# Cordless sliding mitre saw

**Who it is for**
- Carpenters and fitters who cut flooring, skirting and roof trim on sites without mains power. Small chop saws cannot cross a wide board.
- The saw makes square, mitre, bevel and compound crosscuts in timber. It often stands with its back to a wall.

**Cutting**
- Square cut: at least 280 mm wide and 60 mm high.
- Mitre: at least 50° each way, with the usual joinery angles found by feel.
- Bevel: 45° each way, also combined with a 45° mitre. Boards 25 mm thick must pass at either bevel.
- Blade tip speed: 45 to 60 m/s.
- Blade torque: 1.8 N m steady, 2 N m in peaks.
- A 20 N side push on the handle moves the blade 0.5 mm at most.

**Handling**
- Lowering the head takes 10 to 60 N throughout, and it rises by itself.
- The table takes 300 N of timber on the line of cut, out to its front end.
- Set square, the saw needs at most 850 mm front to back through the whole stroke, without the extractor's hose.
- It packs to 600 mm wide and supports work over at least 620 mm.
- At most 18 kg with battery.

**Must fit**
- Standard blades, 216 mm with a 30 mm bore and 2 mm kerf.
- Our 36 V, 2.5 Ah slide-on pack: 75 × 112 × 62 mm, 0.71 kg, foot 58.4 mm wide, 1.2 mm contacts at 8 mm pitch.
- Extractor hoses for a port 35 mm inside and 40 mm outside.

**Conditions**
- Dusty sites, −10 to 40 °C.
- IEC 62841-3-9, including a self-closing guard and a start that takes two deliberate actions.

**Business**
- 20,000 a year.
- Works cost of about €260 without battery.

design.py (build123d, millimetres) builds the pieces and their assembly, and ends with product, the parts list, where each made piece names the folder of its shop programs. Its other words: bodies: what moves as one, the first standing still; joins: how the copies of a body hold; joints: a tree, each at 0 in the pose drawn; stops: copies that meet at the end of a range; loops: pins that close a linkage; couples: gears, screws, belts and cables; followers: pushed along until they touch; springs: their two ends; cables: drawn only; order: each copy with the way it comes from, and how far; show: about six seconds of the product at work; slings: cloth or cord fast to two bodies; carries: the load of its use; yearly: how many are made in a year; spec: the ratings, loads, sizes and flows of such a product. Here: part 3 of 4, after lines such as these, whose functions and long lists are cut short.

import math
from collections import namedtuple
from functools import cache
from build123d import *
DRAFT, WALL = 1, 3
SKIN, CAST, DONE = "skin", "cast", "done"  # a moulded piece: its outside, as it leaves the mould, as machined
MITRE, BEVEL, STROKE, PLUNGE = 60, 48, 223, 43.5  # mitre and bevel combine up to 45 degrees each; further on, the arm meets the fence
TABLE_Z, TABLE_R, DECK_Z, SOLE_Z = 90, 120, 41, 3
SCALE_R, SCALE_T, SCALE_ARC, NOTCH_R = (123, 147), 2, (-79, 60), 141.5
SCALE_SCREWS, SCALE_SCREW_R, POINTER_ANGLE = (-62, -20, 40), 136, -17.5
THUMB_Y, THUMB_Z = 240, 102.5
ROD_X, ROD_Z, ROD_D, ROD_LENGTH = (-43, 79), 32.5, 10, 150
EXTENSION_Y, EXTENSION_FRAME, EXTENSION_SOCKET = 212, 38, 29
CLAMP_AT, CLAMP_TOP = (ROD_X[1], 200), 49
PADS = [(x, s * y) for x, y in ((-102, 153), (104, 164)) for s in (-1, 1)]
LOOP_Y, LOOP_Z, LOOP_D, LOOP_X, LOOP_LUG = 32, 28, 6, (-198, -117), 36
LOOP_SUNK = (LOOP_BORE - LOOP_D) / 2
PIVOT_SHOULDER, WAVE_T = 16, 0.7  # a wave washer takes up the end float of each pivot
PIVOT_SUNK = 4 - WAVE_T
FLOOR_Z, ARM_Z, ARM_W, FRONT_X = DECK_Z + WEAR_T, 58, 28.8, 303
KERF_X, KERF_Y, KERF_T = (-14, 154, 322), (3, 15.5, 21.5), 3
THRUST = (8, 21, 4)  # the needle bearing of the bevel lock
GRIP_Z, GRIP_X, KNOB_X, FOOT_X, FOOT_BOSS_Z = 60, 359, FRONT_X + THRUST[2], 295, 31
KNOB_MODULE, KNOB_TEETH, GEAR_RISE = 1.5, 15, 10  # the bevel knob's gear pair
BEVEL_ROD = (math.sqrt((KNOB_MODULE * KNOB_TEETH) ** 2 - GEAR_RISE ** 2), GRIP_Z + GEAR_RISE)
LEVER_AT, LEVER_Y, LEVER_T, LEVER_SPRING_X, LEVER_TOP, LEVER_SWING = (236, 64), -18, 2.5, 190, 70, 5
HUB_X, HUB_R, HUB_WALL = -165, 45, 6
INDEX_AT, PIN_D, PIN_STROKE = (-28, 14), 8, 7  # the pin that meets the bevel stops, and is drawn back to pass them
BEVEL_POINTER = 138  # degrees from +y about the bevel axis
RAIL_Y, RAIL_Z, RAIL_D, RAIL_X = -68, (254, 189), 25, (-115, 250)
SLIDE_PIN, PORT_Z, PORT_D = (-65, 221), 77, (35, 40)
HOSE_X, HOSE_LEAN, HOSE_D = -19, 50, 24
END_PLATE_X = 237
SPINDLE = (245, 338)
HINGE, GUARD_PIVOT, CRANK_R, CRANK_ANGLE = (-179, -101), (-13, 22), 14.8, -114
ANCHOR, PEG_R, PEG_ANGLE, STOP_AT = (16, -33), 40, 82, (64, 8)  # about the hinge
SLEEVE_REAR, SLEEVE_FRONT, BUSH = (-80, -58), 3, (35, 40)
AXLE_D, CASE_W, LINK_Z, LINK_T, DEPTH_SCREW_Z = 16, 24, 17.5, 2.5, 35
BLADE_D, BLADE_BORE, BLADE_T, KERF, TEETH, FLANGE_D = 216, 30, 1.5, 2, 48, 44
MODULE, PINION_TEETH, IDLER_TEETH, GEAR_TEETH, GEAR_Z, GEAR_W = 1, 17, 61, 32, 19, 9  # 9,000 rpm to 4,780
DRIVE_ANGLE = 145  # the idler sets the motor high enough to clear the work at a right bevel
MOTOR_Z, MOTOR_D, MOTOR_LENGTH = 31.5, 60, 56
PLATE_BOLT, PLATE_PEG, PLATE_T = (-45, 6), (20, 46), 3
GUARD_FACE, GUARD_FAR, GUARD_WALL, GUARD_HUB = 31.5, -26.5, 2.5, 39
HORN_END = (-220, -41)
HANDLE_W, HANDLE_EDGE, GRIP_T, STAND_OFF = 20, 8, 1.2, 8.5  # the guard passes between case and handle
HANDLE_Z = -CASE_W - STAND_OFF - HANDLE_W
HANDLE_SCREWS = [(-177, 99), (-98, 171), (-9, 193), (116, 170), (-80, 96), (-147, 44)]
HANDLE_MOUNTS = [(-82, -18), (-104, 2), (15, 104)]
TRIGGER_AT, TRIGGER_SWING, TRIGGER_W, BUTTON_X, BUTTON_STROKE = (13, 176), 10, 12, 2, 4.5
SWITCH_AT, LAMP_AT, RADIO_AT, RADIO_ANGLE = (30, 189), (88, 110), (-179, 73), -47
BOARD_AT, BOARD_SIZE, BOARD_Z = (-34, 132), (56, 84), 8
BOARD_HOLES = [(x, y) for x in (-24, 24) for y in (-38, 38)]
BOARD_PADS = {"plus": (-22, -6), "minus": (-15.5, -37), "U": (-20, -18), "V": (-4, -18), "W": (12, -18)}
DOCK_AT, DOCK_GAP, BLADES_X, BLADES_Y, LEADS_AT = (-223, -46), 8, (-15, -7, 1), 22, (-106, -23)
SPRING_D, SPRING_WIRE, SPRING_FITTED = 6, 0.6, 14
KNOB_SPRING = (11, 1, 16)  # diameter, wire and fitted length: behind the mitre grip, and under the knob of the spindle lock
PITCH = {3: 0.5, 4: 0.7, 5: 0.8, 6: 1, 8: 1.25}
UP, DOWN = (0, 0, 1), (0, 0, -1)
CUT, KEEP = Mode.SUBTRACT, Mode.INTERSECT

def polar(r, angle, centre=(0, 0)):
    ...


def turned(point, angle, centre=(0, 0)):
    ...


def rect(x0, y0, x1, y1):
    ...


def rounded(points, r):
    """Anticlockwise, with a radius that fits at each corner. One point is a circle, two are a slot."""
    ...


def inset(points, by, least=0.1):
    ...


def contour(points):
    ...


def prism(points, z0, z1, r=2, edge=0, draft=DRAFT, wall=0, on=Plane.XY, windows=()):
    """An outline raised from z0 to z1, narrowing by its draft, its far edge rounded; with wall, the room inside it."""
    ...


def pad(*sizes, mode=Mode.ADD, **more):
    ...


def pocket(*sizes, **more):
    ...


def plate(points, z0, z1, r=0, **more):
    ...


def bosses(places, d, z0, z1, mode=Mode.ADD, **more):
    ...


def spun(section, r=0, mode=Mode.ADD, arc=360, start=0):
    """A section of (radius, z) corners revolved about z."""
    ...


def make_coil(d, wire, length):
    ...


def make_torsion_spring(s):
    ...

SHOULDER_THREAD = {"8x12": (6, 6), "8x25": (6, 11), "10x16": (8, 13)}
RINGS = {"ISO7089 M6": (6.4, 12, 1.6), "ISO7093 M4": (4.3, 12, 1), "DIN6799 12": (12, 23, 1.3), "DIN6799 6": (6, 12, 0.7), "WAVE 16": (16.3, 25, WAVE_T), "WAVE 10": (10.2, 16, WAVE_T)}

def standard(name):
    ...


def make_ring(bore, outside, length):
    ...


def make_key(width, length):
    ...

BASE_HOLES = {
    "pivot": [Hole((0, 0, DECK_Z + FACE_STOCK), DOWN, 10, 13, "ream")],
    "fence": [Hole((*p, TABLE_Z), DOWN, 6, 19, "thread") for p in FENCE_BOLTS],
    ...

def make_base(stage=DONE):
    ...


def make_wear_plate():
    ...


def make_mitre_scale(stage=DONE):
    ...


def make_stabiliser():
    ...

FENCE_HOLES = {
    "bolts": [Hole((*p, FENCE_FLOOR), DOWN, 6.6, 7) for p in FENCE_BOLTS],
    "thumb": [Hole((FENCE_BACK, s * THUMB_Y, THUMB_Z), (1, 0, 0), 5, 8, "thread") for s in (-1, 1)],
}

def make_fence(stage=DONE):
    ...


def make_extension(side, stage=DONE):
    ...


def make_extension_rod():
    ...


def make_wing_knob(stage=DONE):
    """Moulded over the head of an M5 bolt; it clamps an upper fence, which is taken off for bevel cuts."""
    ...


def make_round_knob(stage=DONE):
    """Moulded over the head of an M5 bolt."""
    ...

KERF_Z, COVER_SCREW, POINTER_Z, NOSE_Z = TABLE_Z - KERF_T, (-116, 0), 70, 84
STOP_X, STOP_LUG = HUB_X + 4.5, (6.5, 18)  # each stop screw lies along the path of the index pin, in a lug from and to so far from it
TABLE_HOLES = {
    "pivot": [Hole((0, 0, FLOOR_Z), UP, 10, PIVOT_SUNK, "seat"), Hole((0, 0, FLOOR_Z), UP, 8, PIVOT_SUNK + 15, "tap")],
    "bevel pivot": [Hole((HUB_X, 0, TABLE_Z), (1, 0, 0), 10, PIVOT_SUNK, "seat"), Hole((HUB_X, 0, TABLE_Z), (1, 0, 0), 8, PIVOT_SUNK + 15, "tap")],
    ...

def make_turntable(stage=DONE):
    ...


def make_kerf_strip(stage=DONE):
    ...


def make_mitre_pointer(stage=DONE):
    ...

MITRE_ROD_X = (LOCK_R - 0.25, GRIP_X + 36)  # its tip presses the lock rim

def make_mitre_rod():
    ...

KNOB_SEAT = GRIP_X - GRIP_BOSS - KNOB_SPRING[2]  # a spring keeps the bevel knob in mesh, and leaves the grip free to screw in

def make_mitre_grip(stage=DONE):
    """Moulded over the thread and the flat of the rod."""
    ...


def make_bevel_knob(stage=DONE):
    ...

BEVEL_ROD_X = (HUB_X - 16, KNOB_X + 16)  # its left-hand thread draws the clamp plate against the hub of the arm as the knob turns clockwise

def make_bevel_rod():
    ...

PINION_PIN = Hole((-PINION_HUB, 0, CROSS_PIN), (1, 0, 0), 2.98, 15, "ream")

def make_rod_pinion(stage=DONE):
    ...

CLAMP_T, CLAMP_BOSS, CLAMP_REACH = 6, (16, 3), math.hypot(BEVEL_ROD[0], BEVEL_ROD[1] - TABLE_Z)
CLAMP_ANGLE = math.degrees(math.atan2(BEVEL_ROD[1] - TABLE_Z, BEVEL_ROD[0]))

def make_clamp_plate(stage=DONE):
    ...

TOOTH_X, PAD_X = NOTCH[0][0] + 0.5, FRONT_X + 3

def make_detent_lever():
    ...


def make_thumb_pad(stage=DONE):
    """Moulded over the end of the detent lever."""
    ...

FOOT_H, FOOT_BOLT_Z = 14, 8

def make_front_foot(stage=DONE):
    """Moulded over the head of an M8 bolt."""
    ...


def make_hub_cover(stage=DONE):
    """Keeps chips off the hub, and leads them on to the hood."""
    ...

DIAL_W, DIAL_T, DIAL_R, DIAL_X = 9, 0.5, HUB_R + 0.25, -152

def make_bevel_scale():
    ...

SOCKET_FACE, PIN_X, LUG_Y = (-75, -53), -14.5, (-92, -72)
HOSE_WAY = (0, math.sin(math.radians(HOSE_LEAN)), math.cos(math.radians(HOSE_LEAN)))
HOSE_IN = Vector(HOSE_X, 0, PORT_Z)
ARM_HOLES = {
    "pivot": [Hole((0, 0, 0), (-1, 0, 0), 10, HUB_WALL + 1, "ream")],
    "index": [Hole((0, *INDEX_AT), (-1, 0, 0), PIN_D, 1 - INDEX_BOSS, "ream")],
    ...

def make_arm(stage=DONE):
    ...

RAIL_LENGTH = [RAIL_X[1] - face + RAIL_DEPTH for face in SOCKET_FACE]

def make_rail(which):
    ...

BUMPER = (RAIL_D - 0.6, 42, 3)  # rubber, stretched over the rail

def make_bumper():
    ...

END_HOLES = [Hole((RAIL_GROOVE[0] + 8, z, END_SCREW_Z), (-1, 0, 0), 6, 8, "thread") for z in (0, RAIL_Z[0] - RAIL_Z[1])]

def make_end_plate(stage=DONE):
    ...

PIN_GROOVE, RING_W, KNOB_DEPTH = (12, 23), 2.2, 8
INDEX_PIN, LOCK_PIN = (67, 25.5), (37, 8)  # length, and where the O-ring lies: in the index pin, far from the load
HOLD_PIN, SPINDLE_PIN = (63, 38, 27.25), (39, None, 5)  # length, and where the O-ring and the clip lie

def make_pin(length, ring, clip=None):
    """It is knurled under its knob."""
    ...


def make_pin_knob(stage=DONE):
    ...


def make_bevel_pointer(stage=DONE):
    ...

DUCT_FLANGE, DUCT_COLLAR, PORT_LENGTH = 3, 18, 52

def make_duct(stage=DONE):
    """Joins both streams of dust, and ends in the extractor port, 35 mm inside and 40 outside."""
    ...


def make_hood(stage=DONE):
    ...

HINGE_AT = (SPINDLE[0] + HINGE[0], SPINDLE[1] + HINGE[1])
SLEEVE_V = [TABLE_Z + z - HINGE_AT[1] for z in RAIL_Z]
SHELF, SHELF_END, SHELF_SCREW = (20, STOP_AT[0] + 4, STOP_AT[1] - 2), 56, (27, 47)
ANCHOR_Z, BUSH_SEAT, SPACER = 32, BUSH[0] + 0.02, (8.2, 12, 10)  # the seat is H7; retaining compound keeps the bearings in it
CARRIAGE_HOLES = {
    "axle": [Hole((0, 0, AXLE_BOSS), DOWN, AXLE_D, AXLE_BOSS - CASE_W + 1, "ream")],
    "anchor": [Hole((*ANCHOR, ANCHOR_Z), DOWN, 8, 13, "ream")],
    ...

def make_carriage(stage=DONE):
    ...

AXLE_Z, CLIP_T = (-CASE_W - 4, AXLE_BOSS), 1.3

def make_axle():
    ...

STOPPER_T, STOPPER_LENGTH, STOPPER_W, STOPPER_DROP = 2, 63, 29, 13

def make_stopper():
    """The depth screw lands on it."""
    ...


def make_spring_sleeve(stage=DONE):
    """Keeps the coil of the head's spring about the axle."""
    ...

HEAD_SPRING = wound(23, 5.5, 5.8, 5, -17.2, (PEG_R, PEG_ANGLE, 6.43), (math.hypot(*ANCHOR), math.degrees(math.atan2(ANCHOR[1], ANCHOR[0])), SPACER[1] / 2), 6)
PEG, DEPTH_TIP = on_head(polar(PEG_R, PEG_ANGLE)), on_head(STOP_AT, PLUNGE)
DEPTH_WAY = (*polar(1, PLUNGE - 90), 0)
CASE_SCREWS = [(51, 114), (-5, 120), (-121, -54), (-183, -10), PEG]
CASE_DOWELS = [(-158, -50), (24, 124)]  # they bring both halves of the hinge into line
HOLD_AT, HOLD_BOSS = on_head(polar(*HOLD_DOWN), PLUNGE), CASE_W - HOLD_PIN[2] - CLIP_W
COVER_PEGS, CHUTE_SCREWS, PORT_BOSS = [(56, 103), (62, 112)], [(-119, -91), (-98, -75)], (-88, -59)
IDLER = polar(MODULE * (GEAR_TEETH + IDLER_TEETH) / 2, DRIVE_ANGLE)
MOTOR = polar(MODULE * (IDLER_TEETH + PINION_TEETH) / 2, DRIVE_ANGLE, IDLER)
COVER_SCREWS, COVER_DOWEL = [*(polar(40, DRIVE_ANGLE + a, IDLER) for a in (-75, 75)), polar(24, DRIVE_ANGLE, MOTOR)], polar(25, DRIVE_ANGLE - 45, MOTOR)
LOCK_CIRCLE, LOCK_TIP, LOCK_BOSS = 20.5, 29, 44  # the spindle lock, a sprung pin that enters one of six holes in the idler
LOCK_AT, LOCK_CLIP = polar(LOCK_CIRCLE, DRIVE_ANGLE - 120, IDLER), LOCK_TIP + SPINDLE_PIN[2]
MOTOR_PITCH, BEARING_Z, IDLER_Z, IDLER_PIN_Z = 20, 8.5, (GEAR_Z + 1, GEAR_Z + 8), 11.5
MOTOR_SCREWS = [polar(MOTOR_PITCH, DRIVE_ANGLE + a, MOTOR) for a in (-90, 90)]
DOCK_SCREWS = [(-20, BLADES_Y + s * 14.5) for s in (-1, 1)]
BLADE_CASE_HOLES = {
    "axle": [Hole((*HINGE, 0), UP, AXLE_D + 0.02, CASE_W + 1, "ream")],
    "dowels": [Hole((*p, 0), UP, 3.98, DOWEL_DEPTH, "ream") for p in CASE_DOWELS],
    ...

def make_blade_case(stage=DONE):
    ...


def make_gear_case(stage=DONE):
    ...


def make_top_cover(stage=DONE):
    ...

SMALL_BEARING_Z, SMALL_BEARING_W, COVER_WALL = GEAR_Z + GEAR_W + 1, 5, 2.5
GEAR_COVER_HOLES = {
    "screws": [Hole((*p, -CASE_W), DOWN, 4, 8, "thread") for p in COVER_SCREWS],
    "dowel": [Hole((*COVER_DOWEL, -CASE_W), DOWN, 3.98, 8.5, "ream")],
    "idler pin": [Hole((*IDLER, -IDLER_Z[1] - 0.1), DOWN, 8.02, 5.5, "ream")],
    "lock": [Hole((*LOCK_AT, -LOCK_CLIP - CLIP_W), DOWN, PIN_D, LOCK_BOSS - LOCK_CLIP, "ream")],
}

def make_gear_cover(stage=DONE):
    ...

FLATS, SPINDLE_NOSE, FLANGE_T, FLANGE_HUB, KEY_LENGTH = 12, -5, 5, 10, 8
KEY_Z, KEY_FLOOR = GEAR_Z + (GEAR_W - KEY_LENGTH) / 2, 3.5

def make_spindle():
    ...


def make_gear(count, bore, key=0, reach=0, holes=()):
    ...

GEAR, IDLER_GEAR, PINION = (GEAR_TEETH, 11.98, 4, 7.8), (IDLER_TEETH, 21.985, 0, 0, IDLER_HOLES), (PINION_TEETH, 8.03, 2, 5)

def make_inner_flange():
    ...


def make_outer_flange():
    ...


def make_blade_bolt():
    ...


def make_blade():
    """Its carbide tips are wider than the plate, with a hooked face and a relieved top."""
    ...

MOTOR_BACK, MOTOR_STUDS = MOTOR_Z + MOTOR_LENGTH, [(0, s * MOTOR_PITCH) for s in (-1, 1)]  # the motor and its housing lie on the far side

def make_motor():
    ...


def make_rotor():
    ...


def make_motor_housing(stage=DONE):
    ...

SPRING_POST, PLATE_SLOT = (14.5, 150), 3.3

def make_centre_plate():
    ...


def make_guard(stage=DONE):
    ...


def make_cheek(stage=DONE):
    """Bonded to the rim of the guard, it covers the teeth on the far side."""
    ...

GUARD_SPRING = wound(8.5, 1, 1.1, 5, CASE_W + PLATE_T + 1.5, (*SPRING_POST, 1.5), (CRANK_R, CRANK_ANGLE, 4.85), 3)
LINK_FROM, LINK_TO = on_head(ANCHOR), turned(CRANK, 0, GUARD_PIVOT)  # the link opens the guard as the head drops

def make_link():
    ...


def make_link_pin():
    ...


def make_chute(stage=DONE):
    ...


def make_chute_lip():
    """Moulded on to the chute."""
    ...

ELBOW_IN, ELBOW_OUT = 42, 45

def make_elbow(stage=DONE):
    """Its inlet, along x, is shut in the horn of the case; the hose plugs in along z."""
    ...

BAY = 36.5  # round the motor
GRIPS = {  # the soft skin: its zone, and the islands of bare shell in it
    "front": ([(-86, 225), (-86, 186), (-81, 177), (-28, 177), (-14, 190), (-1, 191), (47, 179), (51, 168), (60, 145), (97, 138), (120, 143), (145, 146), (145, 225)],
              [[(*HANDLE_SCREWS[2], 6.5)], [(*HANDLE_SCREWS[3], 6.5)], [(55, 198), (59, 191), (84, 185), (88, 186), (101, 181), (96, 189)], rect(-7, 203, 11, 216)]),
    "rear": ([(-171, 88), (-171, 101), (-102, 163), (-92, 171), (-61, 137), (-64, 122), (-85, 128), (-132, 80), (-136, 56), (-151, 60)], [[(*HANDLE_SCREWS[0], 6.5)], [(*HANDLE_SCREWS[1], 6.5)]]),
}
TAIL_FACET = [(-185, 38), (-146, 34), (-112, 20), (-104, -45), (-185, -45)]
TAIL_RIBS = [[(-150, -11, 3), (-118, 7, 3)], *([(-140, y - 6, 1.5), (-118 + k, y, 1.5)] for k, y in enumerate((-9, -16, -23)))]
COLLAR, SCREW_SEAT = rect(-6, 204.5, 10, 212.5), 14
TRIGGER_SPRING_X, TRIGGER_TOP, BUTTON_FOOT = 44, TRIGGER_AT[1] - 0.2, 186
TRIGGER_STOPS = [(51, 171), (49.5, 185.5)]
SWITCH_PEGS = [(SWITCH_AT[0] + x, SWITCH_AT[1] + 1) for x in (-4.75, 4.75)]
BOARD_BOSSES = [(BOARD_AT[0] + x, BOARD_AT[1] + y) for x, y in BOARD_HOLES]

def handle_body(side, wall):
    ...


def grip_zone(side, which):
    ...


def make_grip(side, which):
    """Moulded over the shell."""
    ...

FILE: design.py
@cache
def make_shell(side, stage=DONE):
    top, floor = side * HANDLE_W, side * (HANDLE_W - WALL)
    with BuildPart() as p:
        add(handle_body(side, 0))
        for which in GRIPS:
            add(grip_zone(side, which) - handle_body(side, GRIP_T), mode=CUT)
        pad(COLLAR, 0, side * 8, r=1.5, edge=1)
        if side > 0:
            add(prism(TAIL_FACET, top + 1, 0, r=4, windows=TAIL_RIBS) - handle_body(side, GRIP_T), mode=CUT)
            bosses(HANDLE_MOUNTS, 12, top - 2, top + STAND_OFF)
            bosses(HANDLE_SCREWS, 8.8, top + 1, SCREW_SEAT, mode=CUT)
        if stage == SKIN:
            return p.part
        with BuildPart(mode=CUT):  # the inside
            add(handle_body(side, WALL))
            bosses(HANDLE_MOUNTS, 11.4, floor, 0, draft=0.6, mode=CUT)
            bosses(HANDLE_SCREWS, 11.4 if side > 0 else 9, floor, 0, draft=0.6, mode=CUT)
            pocket(rect(-5.7, 206, 9.7, 212.2), floor, 0, r=0.7, draft=0.6)
            pocket([(*TRIGGER_AT, 2.9)], floor, side * (TRIGGER_W / 2 + 0.2))
            bosses(SWITCH_PEGS, 4.6, floor, side * 3.2, mode=CUT)
            bosses(TRIGGER_STOPS, 4.3, floor, 0, draft=0.5, mode=CUT)
            for x, y, way in ((TRIGGER_SPRING_X + 0.5, TRIGGER_TOP + SPRING_FITTED + 1, -1), (BUTTON_X, BUTTON_FOOT - SPRING_FITTED - 1, 1)):  # the seats of the springs, and the cheeks that keep them there
                pocket(rect(x - 4, y - 1.15, x + 4, y + 1.15), floor, 0, r=0.5, draft=0.5)
                pocket(rect(x - 1.5, y, x + 0.7, y + 6 * way), floor, side * (SPRING_D / 2 + 0.3), r=0.5, draft=0.5)
            pocket(rect(-6, BUTTON_FOOT - 1, BUTTON_X - 3.6, 193), floor, 0, r=0.5, draft=0.5)
            if side < 0:
                bosses(BOARD_BOSSES, 6.4, floor, -BOARD_Z, mode=CUT)
        pocket(rect(BUTTON_X - 3.8, 200, BUTTON_X + 3.8, 214), 0, side * 2.4, r=0)
        pocket(rect(BUTTON_X - 4.5, 207.7, BUTTON_X + 4.5, 209.5), 0, side * 6, r=0.5)
        pocket(rect(6.5, 150, 49, 174), 0, side * (TRIGGER_W / 2 + 0.2), r=0)
        plate([(*TRIGGER_AT, 1.5)], 0, side * 12, mode=CUT)
        plate([(LAMP_AT[0], 0, 2.55)], -LAMP_AT[1] + 0.5, -100, on=Plane.XZ, mode=CUT)
        pocket(rect(MOTOR[0] - 4.5, MOTOR[1] + BAY - 2, MOTOR[0] + 5, MOTOR[1] + BAY + 4.5), 0, side * 1.6, r=0)  # grips the leads of the motor
        bosses(HANDLE_MOUNTS, 5.8, 0, top + side * STAND_OFF, draft=0.5, mode=CUT)
        if side > 0:
            bosses(HANDLE_SCREWS, 4.8, 0, SCREW_SEAT, draft=0.5, mode=CUT)
            bosses([LEADS_AT], 9, 5, top + 1, mode=CUT)
            plate([turned(q, RADIO_ANGLE, RADIO_AT) for q in rect(-12, -5, 12, 5)], floor - 0.5, top, r=1, mode=CUT)
        else:
            bosses(HANDLE_SCREWS, 3.5, 0, -16, draft=0.5, mode=CUT)
            bosses(BOARD_BOSSES, 2.35, -BOARD_Z, -BOARD_Z - 9, draft=0.5, mode=CUT)
            bosses(SWITCH_PEGS, 2.3, -3.2, 2.5, draft=0)
            for y in range(-27, 0, 6):  # air for the transistors
                plate([(BOARD_AT[0] + x, BOARD_AT[1] + y) for x in (-16, 16)], floor, top, r=1, mode=CUT)
    return p.part


TRIGGER = [(-4.5, -4, 3), (-1, -10, 6), (11, -18, 20), (22, -29, 2.5), (34, -14, 6), (34, -3, 0.5), (40, -3), (40, 1), (34.7, 1, 0.3), (34.7, -0.2, 0.3), (27.3, -0.2, 0.3), (27.3, 1, 0.3),
           (15, 1), (15, 4), (7, 4), (2, 21), (-7.2, 21), (-7.2, 17), (-3.5, 16)]
TRIGGER_EYE = (23, -17)


def make_trigger(stage=DONE):
    half = TRIGGER_W / 2
    with BuildPart() as p:
        pad(TRIGGER, -half, half, r=0.8, edge=0.5, draft=0.6)
        if stage == SKIN:
            return p.part
        with BuildPart(mode=CUT):
            pad([(5.5, -2), (3, -4.2), (-1.6, -4.2), (1, -8.6), (12.5, -16), (22, -25.5), (31.8, -13), (31.8, -2.3), (12, -1.2), (12, 1.5), (5.5, 1.5)], -half, half - 2, r=1)
            pocket([(*TRIGGER_EYE, 5.9)], half, -half - 1)
        pocket([(-2, 5), (4, 5), (0.6, 18), (-1.8, 18)], -half, half - 2, r=1)
        pocket([(*TRIGGER_EYE, 3.8)], -half, half)  # for a warning tag; it does not lock the trigger
        pocket([(0, 0, 1.68)], -half, half, draft=0.6)
    return p.part


BUTTON_HEAD = 217 - BUTTON_FOOT
BUTTON = [(-3.5, 0), (3.5, 0), (3.5, 9.6), (-0.7, 9.6), (-0.7, 16.6), (3.5, 16.6), (3.5, BUTTON_HEAD + 1), (-3.5, BUTTON_HEAD + 1), (-3.5, 18.7), (-6.5, 18.7), (-6.5, 16), (-3.5, 16)]


def make_button(stage=DONE):
    """Pressed down, its notch lets the finger of the trigger pass."""
    with BuildPart() as p:
        for s in (-1, 1):
            pad(BUTTON, 0, s * 2.2, r=0.3, draft=0.6)
            pad(rect(-1.6, -4, 1.6, 1), 0, s * 1.6, r=0.3, draft=0.6)  # the peg for its spring
        add(Solid.revolve(Face(contour(rounded([(0, BUTTON_HEAD - 0.2), (7, BUTTON_HEAD, 0.5), (7, BUTTON_HEAD + 2.4, 1.2), (0, BUTTON_HEAD + 3)], 0))), 360, Axis.Y))
    return p.part


PLUNGER_X = TRIGGER_AT[0] + 11 - SWITCH_AT[0]
SWITCH_TAGS = (-8, -3, 3, 8)  # one pole signals the controller, the other switches its supply


def make_switch():
    with BuildPart() as p:
        plate(rect(-10, -5, 10, 5), -3.2, 3.2, r=0.5)
        for x, y in SWITCH_PEGS:
            plate([(x - SWITCH_AT[0], y - SWITCH_AT[1], 1.2)], -4, 4, mode=CUT)
        plate(rect(PLUNGER_X - 1.1, -5, PLUNGER_X + 1.1, -1.5), -1.6, 1.6, mode=CUT)
        for x in SWITCH_TAGS:
            plate(rect(x - 0.3, 5, x + 0.3, 8.5), -1, 1)
    return p.part


def make_plunger():
    with BuildPart() as p:
        plate(rect(PLUNGER_X - 1, TRIGGER_AT[1] + 4 - SWITCH_AT[1], PLUNGER_X + 1, -3.9), -1.5, 1.5, r=0.9)
    return p.part


def make_lamp():
    with BuildPart() as p:
        spun([(0, 0), (2.9, 0), (2.9, 1), (2.5, 1), (2.5, 8.6, 2.4), (0, 8.6)])
        for x in (-1.27, 1.27):
            plate(rect(x - 0.25, -0.25, x + 0.25, 0.25), 0, -4)
    return p.part


def make_radio():
    with BuildPart() as p:
        plate(rect(-14, -7, 14, 7), 0, 0.8, r=2.5)
        plate(rect(-11.9, -4.9, 11.9, 4.9), 0, -10, r=1)
        plate([(-12.5, -WALL - 0.05), (12.5, -WALL - 0.05), (11.8, -8), (-11.8, -8)], -2.5, 2.5, on=Plane.XZ)  # its barbs
        plate([(-2, 0, 3.5)], 0, 1.6, edge=0.5)
    return p.part


def make_board():
    with BuildPart() as p:
        plate(rect(-BOARD_SIZE[0] / 2, -BOARD_SIZE[1] / 2, BOARD_SIZE[0] / 2, BOARD_SIZE[1] / 2), 0, 1.6)
        bosses(BOARD_HOLES, 3.2, 0, 1.6, draft=0, mode=CUT)
        bosses(BOARD_PADS.values(), 2.4, 0, 1.6, draft=0, mode=CUT)
    return p.part

# The battery and its dock lie on the far side
DOCK_END, DOCK_LIPS, BLADE_W, TERMINAL_T = 50, ((-44, -20), (36, 47)), 8, 1.2
DOCK_LEADS = (DOCK_AT[0] - LEADS_AT[0], LEADS_AT[1] - DOCK_AT[1])
DOCK_CHANNEL = [(x, BLADES_Y + y) for x, y in ((6, -10.5), (6, 10.5), (-26, 10.5), (-38, 8.5), (DOCK_LEADS[0] - 8, 8.5), (DOCK_LEADS[0] - 8, -8), (-38, -8), (-26, -10.5))]

DOCK_LATCH = rect(-8, -48, 8, -43)


def make_dock(stage=DONE):
    """The battery slides up under its lips, onto the terminals; a channel on its back takes the leads to the handle."""
    with BuildPart() as p:
        pad(rect(-33, -52, 33, DOCK_END + 3), 0, WALL, r=4)
        pad(rect(-39, DOCK_END, 39, DOCK_END + 3.6), 0, 30, r=1, edge=0.6)
        for s in (-1, 1):
            pad(rect(s * 29.6, -52, s * 33, DOCK_END + 1), 0, 14, r=1)
            for y0, y1 in DOCK_LIPS:
                pad(rect(s * 25.5, y0, s * 31, y1), 0, 14, r=0)
        pad(DOCK_CHANNEL, 0, -DOCK_GAP, r=3)
        bosses(DOCK_SCREWS, 9, 0, -DOCK_GAP)
        pad([(-30, -49.5), (-24, -49.5)], 0, -DOCK_GAP, r=1.3)
        if stage == SKIN:
            return p.part
        with BuildPart(mode=CUT):
            pad(inset(rounded(DOCK_CHANNEL, 3), 2, 1), -DOCK_GAP, 0)
            pocket(rect(DOCK_LEADS[0] - 20, 0, -31, 2 * BLADES_Y), 0.01, -2, r=0, draft=-1)
        bosses([DOCK_LEADS], 9, -2, 0, draft=0, mode=CUT)
        for s in (-1, 1):
            for y0, y1 in DOCK_LIPS:
                pocket(rect(s * 25, y0 - 0.5, s * 29.9, y1 + 0.5), 0, 11, r=0)
        bosses(DOCK_SCREWS, 4.6, -DOCK_GAP, WALL, draft=0.6, mode=CUT)
        plate(DOCK_LATCH, 0, WALL, mode=CUT)
        if stage == DONE:
            add(dock_terminals(), mode=CUT)
    return p.part


TERMINAL_EYES = [(0, -2.8, 1.1), (0, WALL / 2, 0.8)]  # for the lead, and for the moulding to flow through
TERMINAL = [(-BLADE_W / 2, -5.8), (BLADE_W / 2, -5.8), (BLADE_W / 2, WALL), (8, WALL), (8, 17), (-8, 17, 3), (-8, WALL), (-BLADE_W / 2, WALL)]


def make_terminal():
    with BuildPart() as p:
        plate(TERMINAL, -TERMINAL_T / 2, TERMINAL_T / 2, r=0.6)
        for eye in TERMINAL_EYES:
            plate([eye], -1, 1, mode=CUT)
    return p.part


def dock_terminals():
    return [Pos(x, BLADES_Y, 0) * Plane.YZ.location * make_terminal() for x in BLADES_X]


def make_battery():
    with BuildPart() as p:
        plate(rect(-37.5, DOCK_END - 112.2, 37.5, DOCK_END - 0.2), 14.3, 69, r=12, edge=6)
        plate(rect(-25, -52, 25, DOCK_END - 0.2), 7.2, 15)
        plate(rect(-29.2, -52, 29.2, DOCK_END - 0.2), 7.2, 10.9)
        plate([(-47.8, 8), (-47.8, WALL - 0.7), (-46.5, WALL - 0.7), (-43.2, 8)], -7.5, 7.5, on=Plane.YZ)  # its latch
        for x in BLADES_X:
            plate(rect(x - TERMINAL_T / 2, BLADES_Y - 9, x + TERMINAL_T / 2, DOCK_END), 0, 17.5, mode=CUT)
    return p.part


# ---------------------------------------------------------------- Hose

def make_hose(path, ways):
    """Corrugated and extensible, with a cuff at each end that is a tight push fit."""
    line = Edge.make_spline(path, ways)
    count = round(line.length / 4.4) * 2
    cuffs = [Plane(Vector(p) + Vector(w) * t, z_dir=w) for p, w, t in ((path[0], ways[0], -29), (path[0], ways[0], -1), (path[-1], ways[1], 1), (path[-1], ways[1], 24))]
    places = cuffs[:2] + [Plane(line @ (k / count), z_dir=line % (k / count)) for k in range(count + 1)] + cuffs[2:]
    radii = [HOSE_D / 2 + 0.2] * 2 + [11.5 + 2.5 * (k % 2) for k in range(count + 1)] + [PORT_D[0] / 2 + 0.1] * 2
    side = Vector(1, 0, 0)
    frames = [Plane(q.origin, x_dir=(side := (side - q.z_dir * side.dot(q.z_dir)).normalized()), z_dir=q.z_dir) for q in places]
    outer, inner = ([Wire.make_circle(r - wall, q) for r, q in zip(radii, frames)] for wall in (0, 1.2))
    ends = [Face(outer[k], [inner[k]]) for k in (0, -1)]
    return Solid(Shell([*Shell.make_loft(outer, True).faces(), *Shell.make_loft(inner, True).faces(), *ends]))


# ---------------------------------------------------------------- Assembly

def along(at, z, x=None):
    return Plane(at, x_dir=x, z_dir=z).location


def along_x(x, y, z):
    return Pos(x, y, z) * Plane.YZ.location


def into(hole, proud=0):
    """Where a screw stands that goes into the hole, its head proud of the mouth by so much."""
    return along(Vector(hole.at) - Vector(hole.along) * proud, -Vector(hole.along))


def spot(frame, *at):
    return list((frame * Pos(*at)).position)


ARM = Pos(HUB_X, 0, TABLE_Z)
CARRIAGE = Pos(HINGE_AT[0], 0, HINGE_AT[1]) * Plane.XZ.location
HEAD = Pos(SPINDLE[0], 0, SPINDLE[1]) * Plane.XZ.location
OVER = Rot(0, 180, 0)
SHAFT, LAY, DRIVE = (HEAD * Pos(*at) * Rot(0, 0, DRIVE_ANGLE - 90) * OVER for at in ((0, 0), IDLER, MOTOR))
ROTOR = DRIVE * Rot(0, 0, 180 / PINION_TEETH - 90)
GUARD, GRIP = HEAD * Pos(*GUARD_PIVOT), HEAD * Pos(0, 0, HANDLE_Z)
DOCK = HEAD * Pos(*DOCK_AT, -CASE_W - DOCK_GAP) * OVER
BOARD = GRIP * Pos(*BOARD_AT, -BOARD_Z)
MESH = Rot(0, 0, math.degrees(math.atan2(GEAR_RISE, BEVEL_ROD[0])))
ROD_PINION = along_x(KNOB_X, *BEVEL_ROD) * MESH
ELBOW = HEAD * along((*polar(-ELBOW_IN, 45, HORN_END), 0), (-1, 1, 0), (1, 1, 0))
# The hose bows out to the far side, which gives it the length for the whole stroke
HOSE = [spot(ARM, *HOSE_IN + Vector(HOSE_WAY) * 45), (-174, 94, 219), (-150, 134, 256), (-120, 123, 282), (-93, 52, 306), (-66, 10, 315), spot(ELBOW, 0, 0, ELBOW_OUT + 2)]
LOCK_PINS = [ARM * along((PIN_STROKE - 0.5, *INDEX_AT), (-1, 0, 0)), ARM * along((SLIDE_PIN[0], LUG_Y[1], SLIDE_PIN[1]), (0, -1, 0))]
HEAD_PINS = [HEAD * Pos(*HOLD_AT, CASE_W) * OVER, HEAD * Pos(*LOCK_AT, -LOCK_TIP) * OVER]
PINS = list(zip(LOCK_PINS + HEAD_PINS, (INDEX_PIN, LOCK_PIN, HOLD_PIN, SPINDLE_PIN)))
KNOB_SEATS = [along_x(KNOB_SEAT, 0, GRIP_Z), HEAD * Pos(*LOCK_AT, -LOCK_BOSS) * OVER]
PIVOTS = [into(TABLE_HOLES[k][0], PIVOT_SHOULDER - PIVOT_SUNK) for k in ("pivot", "bevel pivot")]
THUMBS = [along((-35.5, s * THUMB_Y, THUMB_Z), (-1, 0, 0), UP) for s in (-1, 1)]
CLAMPS = [Pos(CLAMP_AT[0], s * CLAMP_AT[1], ROD_Z + ROD_D / 2 + 20) for s in (-1, 1)]
ROD_ENDS = [along((x, s * (EXTENSION_Y + EXTENSION_SOCKET), ROD_Z), (0, -s, 0)) for s in (-1, 1) for x in ROD_X]
SKIRT = TABLE_R + 0.4 - (POINTER_Z - FLOOR_Z) * math.tan(math.radians(DRAFT))
POINTER = Rot(0, 0, POINTER_ANGLE) * Pos(SKIRT, 0, POINTER_Z) * Rot(0, -DRAFT, 0) * Plane.YZ.location
TILT_POINTER = ARM * along((PIN_X, *polar(HUB_R + 0.38, BEVEL_POINTER)), (0, *polar(1, BEVEL_POINTER)), (1, 0, 0))
LINK_ANGLE = math.degrees(math.atan2(LINK_TO[1] - LINK_FROM[1], LINK_TO[0] - LINK_FROM[0]))
STOP_PROUD = PIN_D / 2 + 16 - STOP_LUG[1]
FOOT_Z, FOOT_SPRING = 0.2, (11.5, 1, FOOT_BOSS_Z - FOOT_H - 0.2)
SPRING_SEATS = [Pos(LEVER_SPRING_X, LEVER_Y, LEVER_TOP), GRIP * along((TRIGGER_SPRING_X, TRIGGER_TOP, 0), (0, 1, 0)), GRIP * along((BUTTON_X, BUTTON_FOOT - SPRING_FITTED, 0), (0, 1, 0))]

STANDARD = {
    "Pad": "FOOT 16x3", "Scale screw": "ISO7045 M4x8", "Loop screw": "ISO7045 M4x6", "Fence bolt": "ISO4762 M6x20", "Knob bolt": "ISO4017 M5x20", "Rod screw": "ISO4762 M5x12",
    "Pivot screw": "SHOULDER 10x16", "Kerf screw": "ISO10642 M4x8", "Mitre pointer screw": "ISO7045 M3x6", "Cross pin": "ISO2338 3x14", "Lever pin": "ISO2338 4x16", "Keeper screw": "ISO7045 M4x8",
    "Keeper washer": "ISO7093 M4", "Foot bolt": "ISO4017 M8x35", "Hub cover screw": "ISO7045 M4x10", "Zero screw": "ISO4026 M5x16", "Stop screw": "ISO4026 M5x16", "Pin screw": "ISO4026 M4x6", "Pin ring": "ORING 5.5x1.5",
    "Bevel pointer screw": "ISO7045 M4x8", "Duct screw": "ISO7045 M4x8", "End screw": "ISO4028 M6x8", "Axle clip": "DIN6799 12", "Anchor screw": "SHOULDER 8x25", "Wave washer": "WAVE 16",
    "Anchor washer": "ISO7089 M6", "Anchor nut": "ISO7040 M6", "Stopper screw": "ISO7045 M5x8", "Case screw": "ISO4762 M4x16", "Gear cover screw": "ISO4762 M4x10", "Idler pin": "ISO2338 8x20", "Gear cover dowel": "ISO2338 4x10",
    "Motor screw": "ISO4762 M4x8", "Housing screw": "ISO7045 M4x10", "Plate bolt": "ISO4762 M6x12", "Plate washer": "ISO7089 M6", "Guard screw": "SHOULDER 8x12", "Guard nut": "ISO4035 M6", "Spring post": "ISO2338 3x6",
    "Depth screw": "ISO4762 M5x16", "Depth nut": "ISO4035 M5", "Chute screw": "TAPPING 4.2x16", "Handle screw": "TAPPING 4.2x25", "Dock screw": "ISO7045 M4x20", "Handle bolt": "ISO7045 M5x55",
    "Board screw": "TAPPING 2.9x9.5", "Trigger pin": "ISO2338 3x24", "Pivot washer": "WAVE 10", "Pin clip": "DIN6799 6", "Case dowel": "ISO2338 4x10",
}


def bought(name):
    return standard(STANDARD[name])


if __name__ == "__main__":
    rod, wing_knob, round_knob, strip, pin_knob = make_extension_rod(), make_wing_knob(), make_round_knob(), make_kerf_strip(), make_pin_knob()
    bumper, knob_spring = make_bumper(), make_coil(*KNOB_SPRING)
    bush, terminal, coil = make_ring(RAIL_D + 0.04, *BUSH), make_terminal(), make_coil(SPRING_D, SPRING_WIRE, SPRING_FITTED)
    assembly = Compound(children=[
        Location() * make_base(),  # Base-1
        *[Pos(*at, SOLE_Z) * bought("Pad") for at in PADS],  # Pad
        Pos(0, 0, DECK_Z) * make_wear_plate(),  # Wear plate-1
        Pos(0, 0, DECK_Z) * make_mitre_scale(),  # Mitre scale-1
        *[into(h, SCALE_T) * bought("Scale screw") for h in BASE_HOLES["scale"]],  # Scale screw
        Pos(0, 0, LOOP_Z - LOOP_SUNK) * make_stabiliser(),  # Stabiliser-1
        *[into(h, 1 - LOOP_SUNK) * bought("Loop screw") for h in BASE_HOLES["loop screws"]],  # Loop screw
        Location() * make_fence(),  # Fence-1
        *[into(h) * bought("Fence bolt") for h in FENCE_HOLES["bolts"]],  # Fence bolt
        *[at * wing_knob for at in THUMBS],  # Wing knob
        *[at * round_knob for at in CLAMPS],  # Round knob
        *[at * bought("Knob bolt") for at in THUMBS + CLAMPS],  # Knob bolt
        Pos(0, -EXTENSION_Y, 0) * Plane.XZ.location * make_extension(1),  # Left extension-1
        Pos(0, EXTENSION_Y, 0) * Plane.XZ.location * make_extension(-1),  # Right extension-1
        *[at * rod for at in ROD_ENDS],  # Extension rod
        *[at * Pos(0, 0, -4) * OVER * bought("Rod screw") for at in ROD_ENDS],  # Rod screw

        Location() * make_turntable(),  # Turntable-1
        *[at * bought("Pivot screw") for at in PIVOTS],  # Pivot screw
        *[at * Pos(0, 0, -WAVE_T) * bought("Pivot washer") for at in PIVOTS],  # Pivot washer
        *[Pos(KERF_X[1], 0, KERF_Z) * Rot(0, 0, a) * Pos(0, KERF_Y[1], 0) * strip for a in (0, 180)],  # Kerf strip
        *[into(h, KERF_T) * bought("Kerf screw") for h in TABLE_HOLES["kerf"]],  # Kerf screw
        POINTER * make_mitre_pointer(),  # Mitre pointer-1
        into(TABLE_HOLES["pointer"][0], 2.98) * bought("Mitre pointer screw"),  # Mitre pointer screw-1
        along_x(MITRE_ROD_X[0], 0, GRIP_Z) * make_mitre_rod(),  # Mitre rod-1
        along_x(GRIP_X, 0, GRIP_Z) * make_mitre_grip(),  # Mitre grip-1
        along_x(KNOB_X, 0, GRIP_Z) * MESH * make_bevel_knob(),  # Bevel knob-1
        *[at * knob_spring for at in KNOB_SEATS],  # Knob spring
        along_x(BEVEL_ROD_X[0], *BEVEL_ROD) * MESH * make_bevel_rod(),  # Bevel rod-1
        along_x(FRONT_X, *BEVEL_ROD) * make_ring(THRUST[0] + 0.05, *THRUST[1:]),  # Thrust bearing-1
        ROD_PINION * make_rod_pinion(),  # Rod pinion-1
        ROD_PINION * along(PINION_PIN.at, PINION_PIN.along) * bought("Cross pin"),  # Cross pin-1
        along_x(HUB_X - HUB_WALL - CLAMP_T, 0, TABLE_Z) * Rot(0, 0, CLAMP_ANGLE) * make_clamp_plate(),  # Clamp plate-1
        Pos(LEVER_AT[0], LEVER_Y, LEVER_AT[1]) * Plane.XZ.location * make_detent_lever(),  # Detent lever-1
        into(TABLE_HOLES["lever"][0], -0.8) * OVER * bought("Lever pin"),  # Lever pin-1
        along_x(PAD_X, LEVER_Y, LEVER_AT[1]) * make_thumb_pad(),  # Thumb pad-1
        *[at * coil for at in SPRING_SEATS],  # Return spring
        into(TABLE_HOLES["keeper"][0]) * bought("Keeper washer"),  # Keeper washer-1
        into(TABLE_HOLES["keeper"][0], 1) * bought("Keeper screw"),  # Keeper screw-1
        Pos(FOOT_X, 0, FOOT_Z) * make_front_foot(),  # Front foot-1
        Pos(FOOT_X, 0, FOOT_Z + FOOT_BOLT_Z) * Rot(180, 0, 0) * bought("Foot bolt"),  # Foot bolt-1
        Pos(FOOT_X, 0, FOOT_Z + FOOT_H) * make_coil(*FOOT_SPRING),  # Foot spring-1
        Pos(*COVER_SCREW, TABLE_Z) * make_hub_cover(),  # Hub cover-1
        into(TABLE_HOLES["cover"][0], 2.5) * bought("Hub cover screw"),  # Hub cover screw-1
        along_x(DIAL_X, 0, TABLE_Z) * Rot(0, 0, BEVEL_POINTER) * make_bevel_scale(),  # Bevel scale-1
        into(TABLE_HOLES["stops"][0], STOP_PROUD) * bought("Zero screw"),  # Zero screw-1
        *[into(h, STOP_PROUD) * bought("Stop screw") for h in TABLE_HOLES["stops"][1:]],  # Stop screw

        ARM * make_arm(),  # Arm-1
        ARM * along_x(RAIL_X[1] - RAIL_LENGTH[0], RAIL_Y, RAIL_Z[0]) * make_rail(0),  # Upper rail-1
        ARM * along_x(RAIL_X[1] - RAIL_LENGTH[1], RAIL_Y, RAIL_Z[1]) * make_rail(1),  # Lower rail-1
        *[ARM * along_x(x, RAIL_Y, RAIL_Z[0]) * bumper for x in (SOCKET_FACE[0], END_PLATE_X - BUMPER[2])],  # Bumper
        ARM * along_x(END_PLATE_X, RAIL_Y, RAIL_Z[1]) * make_end_plate(),  # End plate-1
        *[ARM * along_x(END_PLATE_X, RAIL_Y, RAIL_Z[1]) * into(h) * bought("End screw") for h in END_HOLES],  # End screw
        LOCK_PINS[0] * make_pin(*INDEX_PIN),  # Index pin-1
        LOCK_PINS[1] * make_pin(*LOCK_PIN),  # Lock pin-1
        HEAD_PINS[0] * make_pin(*HOLD_PIN),  # Hold-down pin-1
        HEAD_PINS[1] * make_pin(*SPINDLE_PIN),  # Spindle lock pin-1
        *[at * Pos(0, 0, pin[1] + RING_W / 2) * bought("Pin ring") for at, pin in PINS[:3]],  # Pin ring
        *[at * Pos(0, 0, pin[2] + 0.03) * bought("Pin clip") for at, pin in PINS[2:]],  # Pin clip
        *[at * Pos(0, 0, pin[0] - KNOB_DEPTH) * pin_knob for at, pin in PINS],  # Pin knob
        *[ARM * into(ARM_HOLES[k][0], proud) * bought("Pin screw") for k, proud in (("index screw", -7.1), ("slide screw", -3.1))],  # Pin screw
        TILT_POINTER * make_bevel_pointer(),  # Bevel pointer-1
        TILT_POINTER * Pos(0, 0, 3.2) * bought("Bevel pointer screw"),  # Bevel pointer screw-1

        ARM * along_x(-DUCT_FLANGE, 0, PORT_Z) * make_duct(),  # Duct-1
        *[ARM * into(h, DUCT_FLANGE) * bought("Duct screw") for h in ARM_HOLES["duct"]],  # Duct screw
        ARM * along_x(0, 0, PORT_Z) * make_hood(),  # Hood-1
        Location() * make_hose(HOSE, [HOSE_WAY, Vector(1, 0, -1).normalized()]),  # Hose-1

        CARRIAGE * make_carriage(),  # Carriage-1
        *[along_x(HINGE_AT[0] + u, RAIL_Y, HINGE_AT[1] + SLEEVE_V[k]) * bush for u, k in ((-79, 0), (-38, 0), (-48, 1))],  # Linear bearing
        CARRIAGE * make_axle(),  # Axle-1
        CARRIAGE * Pos(0, 0, -CASE_W - 0.12 - CLIP_T) * bought("Axle clip"),  # Axle clip-1
        CARRIAGE * Pos(0, 0, CASE_W) * bought("Wave washer"),  # Wave washer-1
        CARRIAGE * make_spring_sleeve(),  # Spring sleeve-1
        CARRIAGE * make_torsion_spring(HEAD_SPRING),  # Head spring-1
        CARRIAGE * into(CARRIAGE_HOLES["anchor"][0]) * bought("Anchor screw"),  # Anchor screw-1
        CARRIAGE * Pos(*ANCHOR, ANCHOR_Z - 24.9) * make_ring(*SPACER),  # Anchor spacer-1
        CARRIAGE * Pos(*ANCHOR, ANCHOR_Z - 25) * OVER * bought("Anchor washer"),  # Anchor washer-1
        CARRIAGE * Pos(*ANCHOR, ANCHOR_Z - 26.6) * OVER * bought("Anchor nut"),  # Anchor nut-1
        Pos(HINGE_AT[0] + SHELF[0], -30, HINGE_AT[1] + SHELF[2]) * make_stopper(),  # Stopper-1
        CARRIAGE * into(CARRIAGE_HOLES["shelf"][0], STOPPER_T) * bought("Stopper screw"),  # Stopper screw-1

        HEAD * make_blade_case(),  # Blade case-1
        HEAD * make_gear_case(),  # Gear case-1
        *[HEAD * Pos(*at, -6) * OVER * bought("Case screw") for at in CASE_SCREWS],  # Case screw
        *[HEAD * Pos(*at, -5) * bought("Case dowel") for at in CASE_DOWELS],  # Case dowel
        HEAD * make_top_cover(),  # Top cover-1
        HEAD * along((*polar(16, PLUNGE + 90, DEPTH_TIP), DEPTH_SCREW_Z), -Vector(DEPTH_WAY)) * bought("Depth screw"),  # Depth screw-1
        HEAD * into(BLADE_CASE_HOLES["depth"][0], 0.02) * bought("Depth nut"),  # Depth nut-1
        HEAD * make_gear_cover(),  # Gear cover-1
        *[HEAD * into(h, WALL) * bought("Gear cover screw") for h in GEAR_COVER_HOLES["screws"]],  # Gear cover screw
        HEAD * Pos(*COVER_DOWEL, WALL - CASE_W - 10) * bought("Gear cover dowel"),  # Gear cover dowel-1
        LAY * Pos(0, 0, IDLER_PIN_Z) * bought("Idler pin"),  # Idler pin-1
        LAY * Pos(0, 0, IDLER_Z[0]) * make_ring(8, 12.5, 7),  # Idler bearing inner-1
        LAY * Pos(0, 0, IDLER_Z[0]) * make_ring(13.1, 22, 7),  # Idler bearing outer-1
        LAY * Pos(0, 0, GEAR_Z) * Rot(0, 0, 90) * make_gear(*IDLER_GEAR),  # Idler-1
        SHAFT * Pos(0, 0, BEARING_Z) * make_ring(15, 20.4, 9),  # Main bearing inner-1
        SHAFT * Pos(0, 0, BEARING_Z) * make_ring(21, 32, 9),  # Main bearing outer-1
        SHAFT * Pos(0, 0, SMALL_BEARING_Z) * make_ring(8, 10.6, SMALL_BEARING_W),  # End bearing inner-1
        SHAFT * Pos(0, 0, SMALL_BEARING_Z) * make_ring(11.2, 16, SMALL_BEARING_W),  # End bearing outer-1
        SHAFT * make_spindle(),  # Spindle-1
        SHAFT * Pos(KEY_FLOOR, 0, KEY_Z) * make_key(4, KEY_LENGTH),  # Gear key-1
        SHAFT * Pos(0, 0, GEAR_Z) * make_gear(*GEAR),  # Gear-1
        SHAFT * make_inner_flange(),  # Inner flange-1
        HEAD * make_blade(),  # Blade-1
        SHAFT * Pos(0, 0, -BLADE_T / 2 - FLANGE_T) * make_outer_flange(),  # Outer flange-1
        SHAFT * Pos(0, 0, -BLADE_T / 2 - FLANGE_T) * make_blade_bolt(),  # Blade bolt-1
        DRIVE * make_motor(),  # Motor-1
        ROTOR * make_rotor(),  # Motor shaft-1
        ROTOR * Pos(2.8, 0, KEY_Z) * make_key(2, KEY_LENGTH),  # Pinion key-1
        ROTOR * Pos(0, 0, GEAR_Z) * make_gear(*PINION),  # Pinion-1
        *[HEAD * Pos(*at, COVER_WALL - MOTOR_Z) * bought("Motor screw") for at in MOTOR_SCREWS],  # Motor screw
        DRIVE * Pos(0, 0, MOTOR_Z) * make_motor_housing(),  # Motor housing-1
        *[DRIVE * Pos(*at, MOTOR_BACK + WALL) * bought("Housing screw") for at in MOTOR_STUDS],  # Housing screw
        HEAD * Pos(0, 0, CASE_W) * make_centre_plate(),  # Centre plate-1
        HEAD * Pos(*PLATE_BOLT, CASE_W + PLATE_T) * bought("Plate washer"),  # Plate washer-1
        HEAD * Pos(*PLATE_BOLT, CASE_W + PLATE_T + 1.6) * bought("Plate bolt"),  # Plate bolt-1
        GUARD * Pos(*polar(*SPRING_POST), CASE_W) * bought("Spring post"),  # Spring post-1
        GUARD * make_torsion_spring(GUARD_SPRING),  # Guard spring-1
        GUARD * make_guard(),  # Guard-1
        GUARD * make_cheek(),  # Guard cheek-1
        GUARD * Pos(0, 0, GUARD_HUB) * bought("Guard screw"),  # Guard screw-1
        GUARD * Pos(0, 0, CASE_W) * OVER * bought("Guard nut"),  # Guard nut-1
        HEAD * Pos(*LINK_FROM, LINK_Z) * Rot(0, 0, LINK_ANGLE) * make_link(),  # Link-1
        HEAD * Pos(*LINK_TO, LINK_Z) * make_link_pin(),  # Link pin-1
        HEAD * make_chute(),  # Chute-1
        HEAD * make_chute_lip(),  # Chute lip-1
        *[HEAD * Pos(*at, -CASE_W) * OVER * bought("Chute screw") for at in CHUTE_SCREWS],  # Chute screw
        ELBOW * make_elbow(),  # Elbow-1

        GRIP * make_shell(1),  # Left shell-1
        GRIP * make_shell(-1),  # Right shell-1
        GRIP * make_grip(1, "front"),  # Left front grip-1
        GRIP * make_grip(-1, "front"),  # Right front grip-1
        GRIP * make_grip(1, "rear"),  # Left rear grip-1
        GRIP * make_grip(-1, "rear"),  # Right rear grip-1
        *[GRIP * Pos(*at, SCREW_SEAT) * bought("Handle screw") for at in HANDLE_SCREWS],  # Handle screw
        GRIP * Pos(*TRIGGER_AT) * make_trigger(),  # Trigger-1
        GRIP * Pos(*TRIGGER_AT, -12) * bought("Trigger pin"),  # Trigger pin-1
        GRIP * Pos(BUTTON_X, BUTTON_FOOT) * make_button(),  # Lock-off button-1
        GRIP * Pos(*SWITCH_AT) * make_switch(),  # Switch-1
        GRIP * Pos(*SWITCH_AT) * make_plunger(),  # Switch plunger-1
        GRIP * along((*LAMP_AT, 0), (0, -1, 0), (1, 0, 0)) * make_lamp(),  # Lamp-1
        GRIP * Pos(*RADIO_AT, HANDLE_W) * Rot(0, 0, RADIO_ANGLE) * make_radio(),  # Radio module-1
        BOARD * make_board(),  # Controller-1
        *[BOARD * Pos(*at, 1.6) * bought("Board screw") for at in BOARD_HOLES],  # Board screw
        DOCK * make_dock(),  # Dock-1
        *[DOCK * along_x(x, BLADES_Y, 0) * terminal for x in BLADES_X],  # Terminal
        *[DOCK * Pos(*at, WALL) * bought("Dock screw") for at in DOCK_SCREWS],  # Dock screw
        *[GRIP * Pos(*at, -HANDLE_W) * OVER * bought("Handle bolt") for at in HANDLE_MOUNTS],  # Handle bolt
        DOCK * make_battery(),  # Battery-1
    ])


# ---------------------------------------------------------------- Product

ALLOY, NYLON, SHEET, BAR = "aluminium A380", "PA6-GF30", "steel DC01", "free-cutting steel 11SMnPb30"
SILVER, GREY, BLACK, TEAL, ORANGE, ZINC, DARK = "#b4b5b7 paint", "#7c7c7e paint", "#222020 plastic", "#0f8a96 plastic", "#f5872a plastic", "zinc steel", "blackened steel"
MADE = {
    (ALLOY, SILVER): ["Base", "Fence", "Left extension", "Right extension", "Turntable"],
    (ALLOY, GREY): ["Arm", "Carriage", "Blade case", "Gear case", "Gear cover"],
    (ALLOY, "#2c2a2a paint"): ["End plate"],
    (NYLON, BLACK): ["Wing knob", "Round knob", "Mitre grip", "Bevel knob", "Thumb pad", "Front foot", "Pin knob", "Trigger", "Lock-off button", "Top cover", "Hub cover", "Spring sleeve", "Dock"],
    (NYLON, TEAL): ["Left shell", "Right shell", "Motor housing"],
    ("TPE", "#343130 plastic"): ["Left front grip", "Right front grip", "Left rear grip", "Right rear grip"],
    ("TPE", BLACK): ["Chute lip"],
    ("PP", BLACK): ["Duct", "Hood", "Chute", "Elbow"],
    ("ABS", "#6fa9b8 plastic"): ["Kerf strip"],
    ("ABS", ORANGE): ["Mitre pointer", "Bevel pointer"],
    ("rubber NBR", "black rubber"): ["Bumper"],
    ("PC", "clear"): ["Guard", "Guard cheek"],
    (SHEET, ZINC): ["Wear plate", "Link"],
    (SHEET, DARK): ["Stopper"],
    ("steel C45", DARK): ["Detent lever"],
    ("steel C45", ZINC): ["Bevel rod"],
    (SHEET, GREY): ["Centre plate"],
    ("stainless steel 304", "stainless steel"): ["Mitre scale"],
    ("aluminium 5052-H32", "aluminium"): ["Bevel scale"],
    ("mild steel S235", ZINC): ["Stabiliser", "Extension rod"],
    (BAR, ZINC): ["Axle", "Index pin", "Lock pin", "Hold-down pin", "Spindle lock pin"],
    ("cold-heading steel C10C", ZINC): ["Link pin", "Mitre rod"],
    ("steel C45", "chrome"): ["Upper rail", "Lower rail"],
    ("alloy steel 42CrMo4", "steel"): ["Spindle"],
    ("case-hardening steel 16MnCr5", "steel"): ["Gear", "Idler", "Pinion"],
    ("sintered steel", DARK): ["Inner flange", "Outer flange", "Rod pinion", "Clamp plate"],
    ("spring steel", DARK): ["Head spring", "Guard spring", "Return spring", "Foot spring", "Knob spring"],
    ("brass C260", "brass"): ["Terminal"],
    ("FR4", "green plastic"): ["Controller"],
}


def thread(d, z0, z1, male=True, at=(0, 0)):
    return {"male": male, "d": d, "pitch": PITCH[d], "from": [*at, z0], "to": [*at, z1]}


def shoulder_screw(name):
    shoulder = STANDARD[name].split()[1]
    (size, long), length = SHOULDER_THREAD[shoulder], int(shoulder.split("x")[1])
    return {"bought": f"socket shoulder screw {shoulder} with thread M{size}x{long}", "material": "steel", "finish": DARK, "threads": [thread(size, -length, -length - long)]}


MOTOR_NAME = "brushless motor 36 V 1000 W 9000 rpm, 1.2 N m in short peaks, with fan and ball bearings"
pieces = {name: {"folder": name.lower().replace(" ", "_").replace("-", "_"), "material": material, "finish": finish} for (material, finish), names in MADE.items() for name in names}
pieces |= {name: {"bought": code, **({} if code.startswith(("FOOT", "ORING")) else {"finish": DARK})} for name, code in STANDARD.items()}
pieces |= {name: shoulder_screw(name) for name in ("Pivot screw", "Anchor screw", "Guard screw")}
pieces["End screw"] = {"bought": "dog point set screw ISO 4028 M6x8", "material": "steel", "finish": DARK, "threads": [thread(6, 0, -6.5)]}
for name in ("Wave washer", "Pivot washer"):
    pieces[name] = {"bought": "wave spring washer {}x{}x0.3, 1.5 high when free".format(*RINGS[STANDARD[name]]), "material": "spring steel", "finish": DARK}
for name in ("Pivot screw", "Zero screw", "Stop screw", "Pin screw", "End screw", "Loop screw", "Keeper screw", "Stopper screw", "Case screw", "Gear cover screw", "Motor screw", "Housing screw", "Dock screw", "Handle bolt",
             "Scale screw", "Plate bolt"):
    pieces[name]["bought"] += " with locking patch"
for name, code in (("Main", "6002-2RS 15x32x9"), ("End", "688-2RS 8x16x5"), ("Idler", "608-2RS 8x22x7")):
    pieces |= {f"{name} bearing {ring}": {"bought": f"ball bearing {code}", "material": "steel", "finish": "steel"} for ring in ("inner", "outer")}
pieces |= {
    "Anchor spacer": {"bought": "steel spacer 8.2x12x10", "material": "steel", "finish": ZINC},
    "Cross pin": {"bought": "hardened dowel pin ISO 8734 3x14", "material": "steel", "finish": "steel"},
    "Thrust bearing": {"bought": "needle thrust bearing AXK 0821 with two washers AS 0821, 8x21x4", "material": "steel", "finish": "steel", "grams": 6},
    "Keeper washer": {"bought": "wide washer ISO 7093 M4", "material": "steel", "finish": ZINC},
    "Linear bearing": {"bought": "linear ball bearing KH2540 25x35x40, sealed", "material": "steel", "finish": "steel", "grams": 66},
    "Gear key": {"bought": "parallel key DIN 6885 4x4x8", "material": "steel", "finish": "steel"},
    "Pinion key": {"bought": "parallel key DIN 6885 2x2x8", "material": "steel", "finish": "steel"},
    "Blade": {"bought": "carbide-tipped saw blade 216x30, 48 teeth, kerf 2", "material": "steel", "finish": "steel"},
    "Blade bolt": {"bought": "flanged socket screw M8x15 left hand", "material": "steel", "finish": DARK, "threads": [thread(8, 0, 15)]},
    "Motor": {"bought": MOTOR_NAME, "material": "steel", "finish": DARK, "grams": 850,
              "threads": [*(thread(4, MOTOR_Z, MOTOR_Z + 9, False, at[::-1]) for at in MOTOR_STUDS), *(thread(4, MOTOR_BACK, MOTOR_BACK - 9, False, at) for at in MOTOR_STUDS)]},
    "Motor shaft": {"bought": MOTOR_NAME, "material": "steel", "finish": "steel", "grams": 30},
    "Switch": {"bought": "double-pole micro switch 48 V 1 A", "material": "PBT", "finish": BLACK, "grams": 2},
    "Switch plunger": {"bought": "double-pole micro switch 48 V 1 A", "material": "PBT", "finish": "red plastic", "grams": 0.1},
    "Lamp": {"bought": "LED 5"},
    "Radio module": {"bought": "radio module 5 V with push button", "material": "ABS", "finish": BLACK, "grams": 5},
    "Battery": {"bought": "removable slide-on lithium-ion battery pack 36 V 2.5 Ah with fuse, protection circuit, thermistor and latch", "material": "PC", "finish": BLACK, "grams": 710},
    "Hose": {"bought": "extensible corrugated hose 28 mm with cuffs, stretches to twice its length", "material": "rubber", "finish": "black rubber", "grams": 40, "flexible": True},
}

BEVEL_THREAD = 12


def tapped(hole):
    return {"male": False, "d": hole.d, "pitch": PITCH[hole.d], "from": list(hole.at), "to": list(Vector(hole.at) + Vector(hole.along) * hole.depth)}
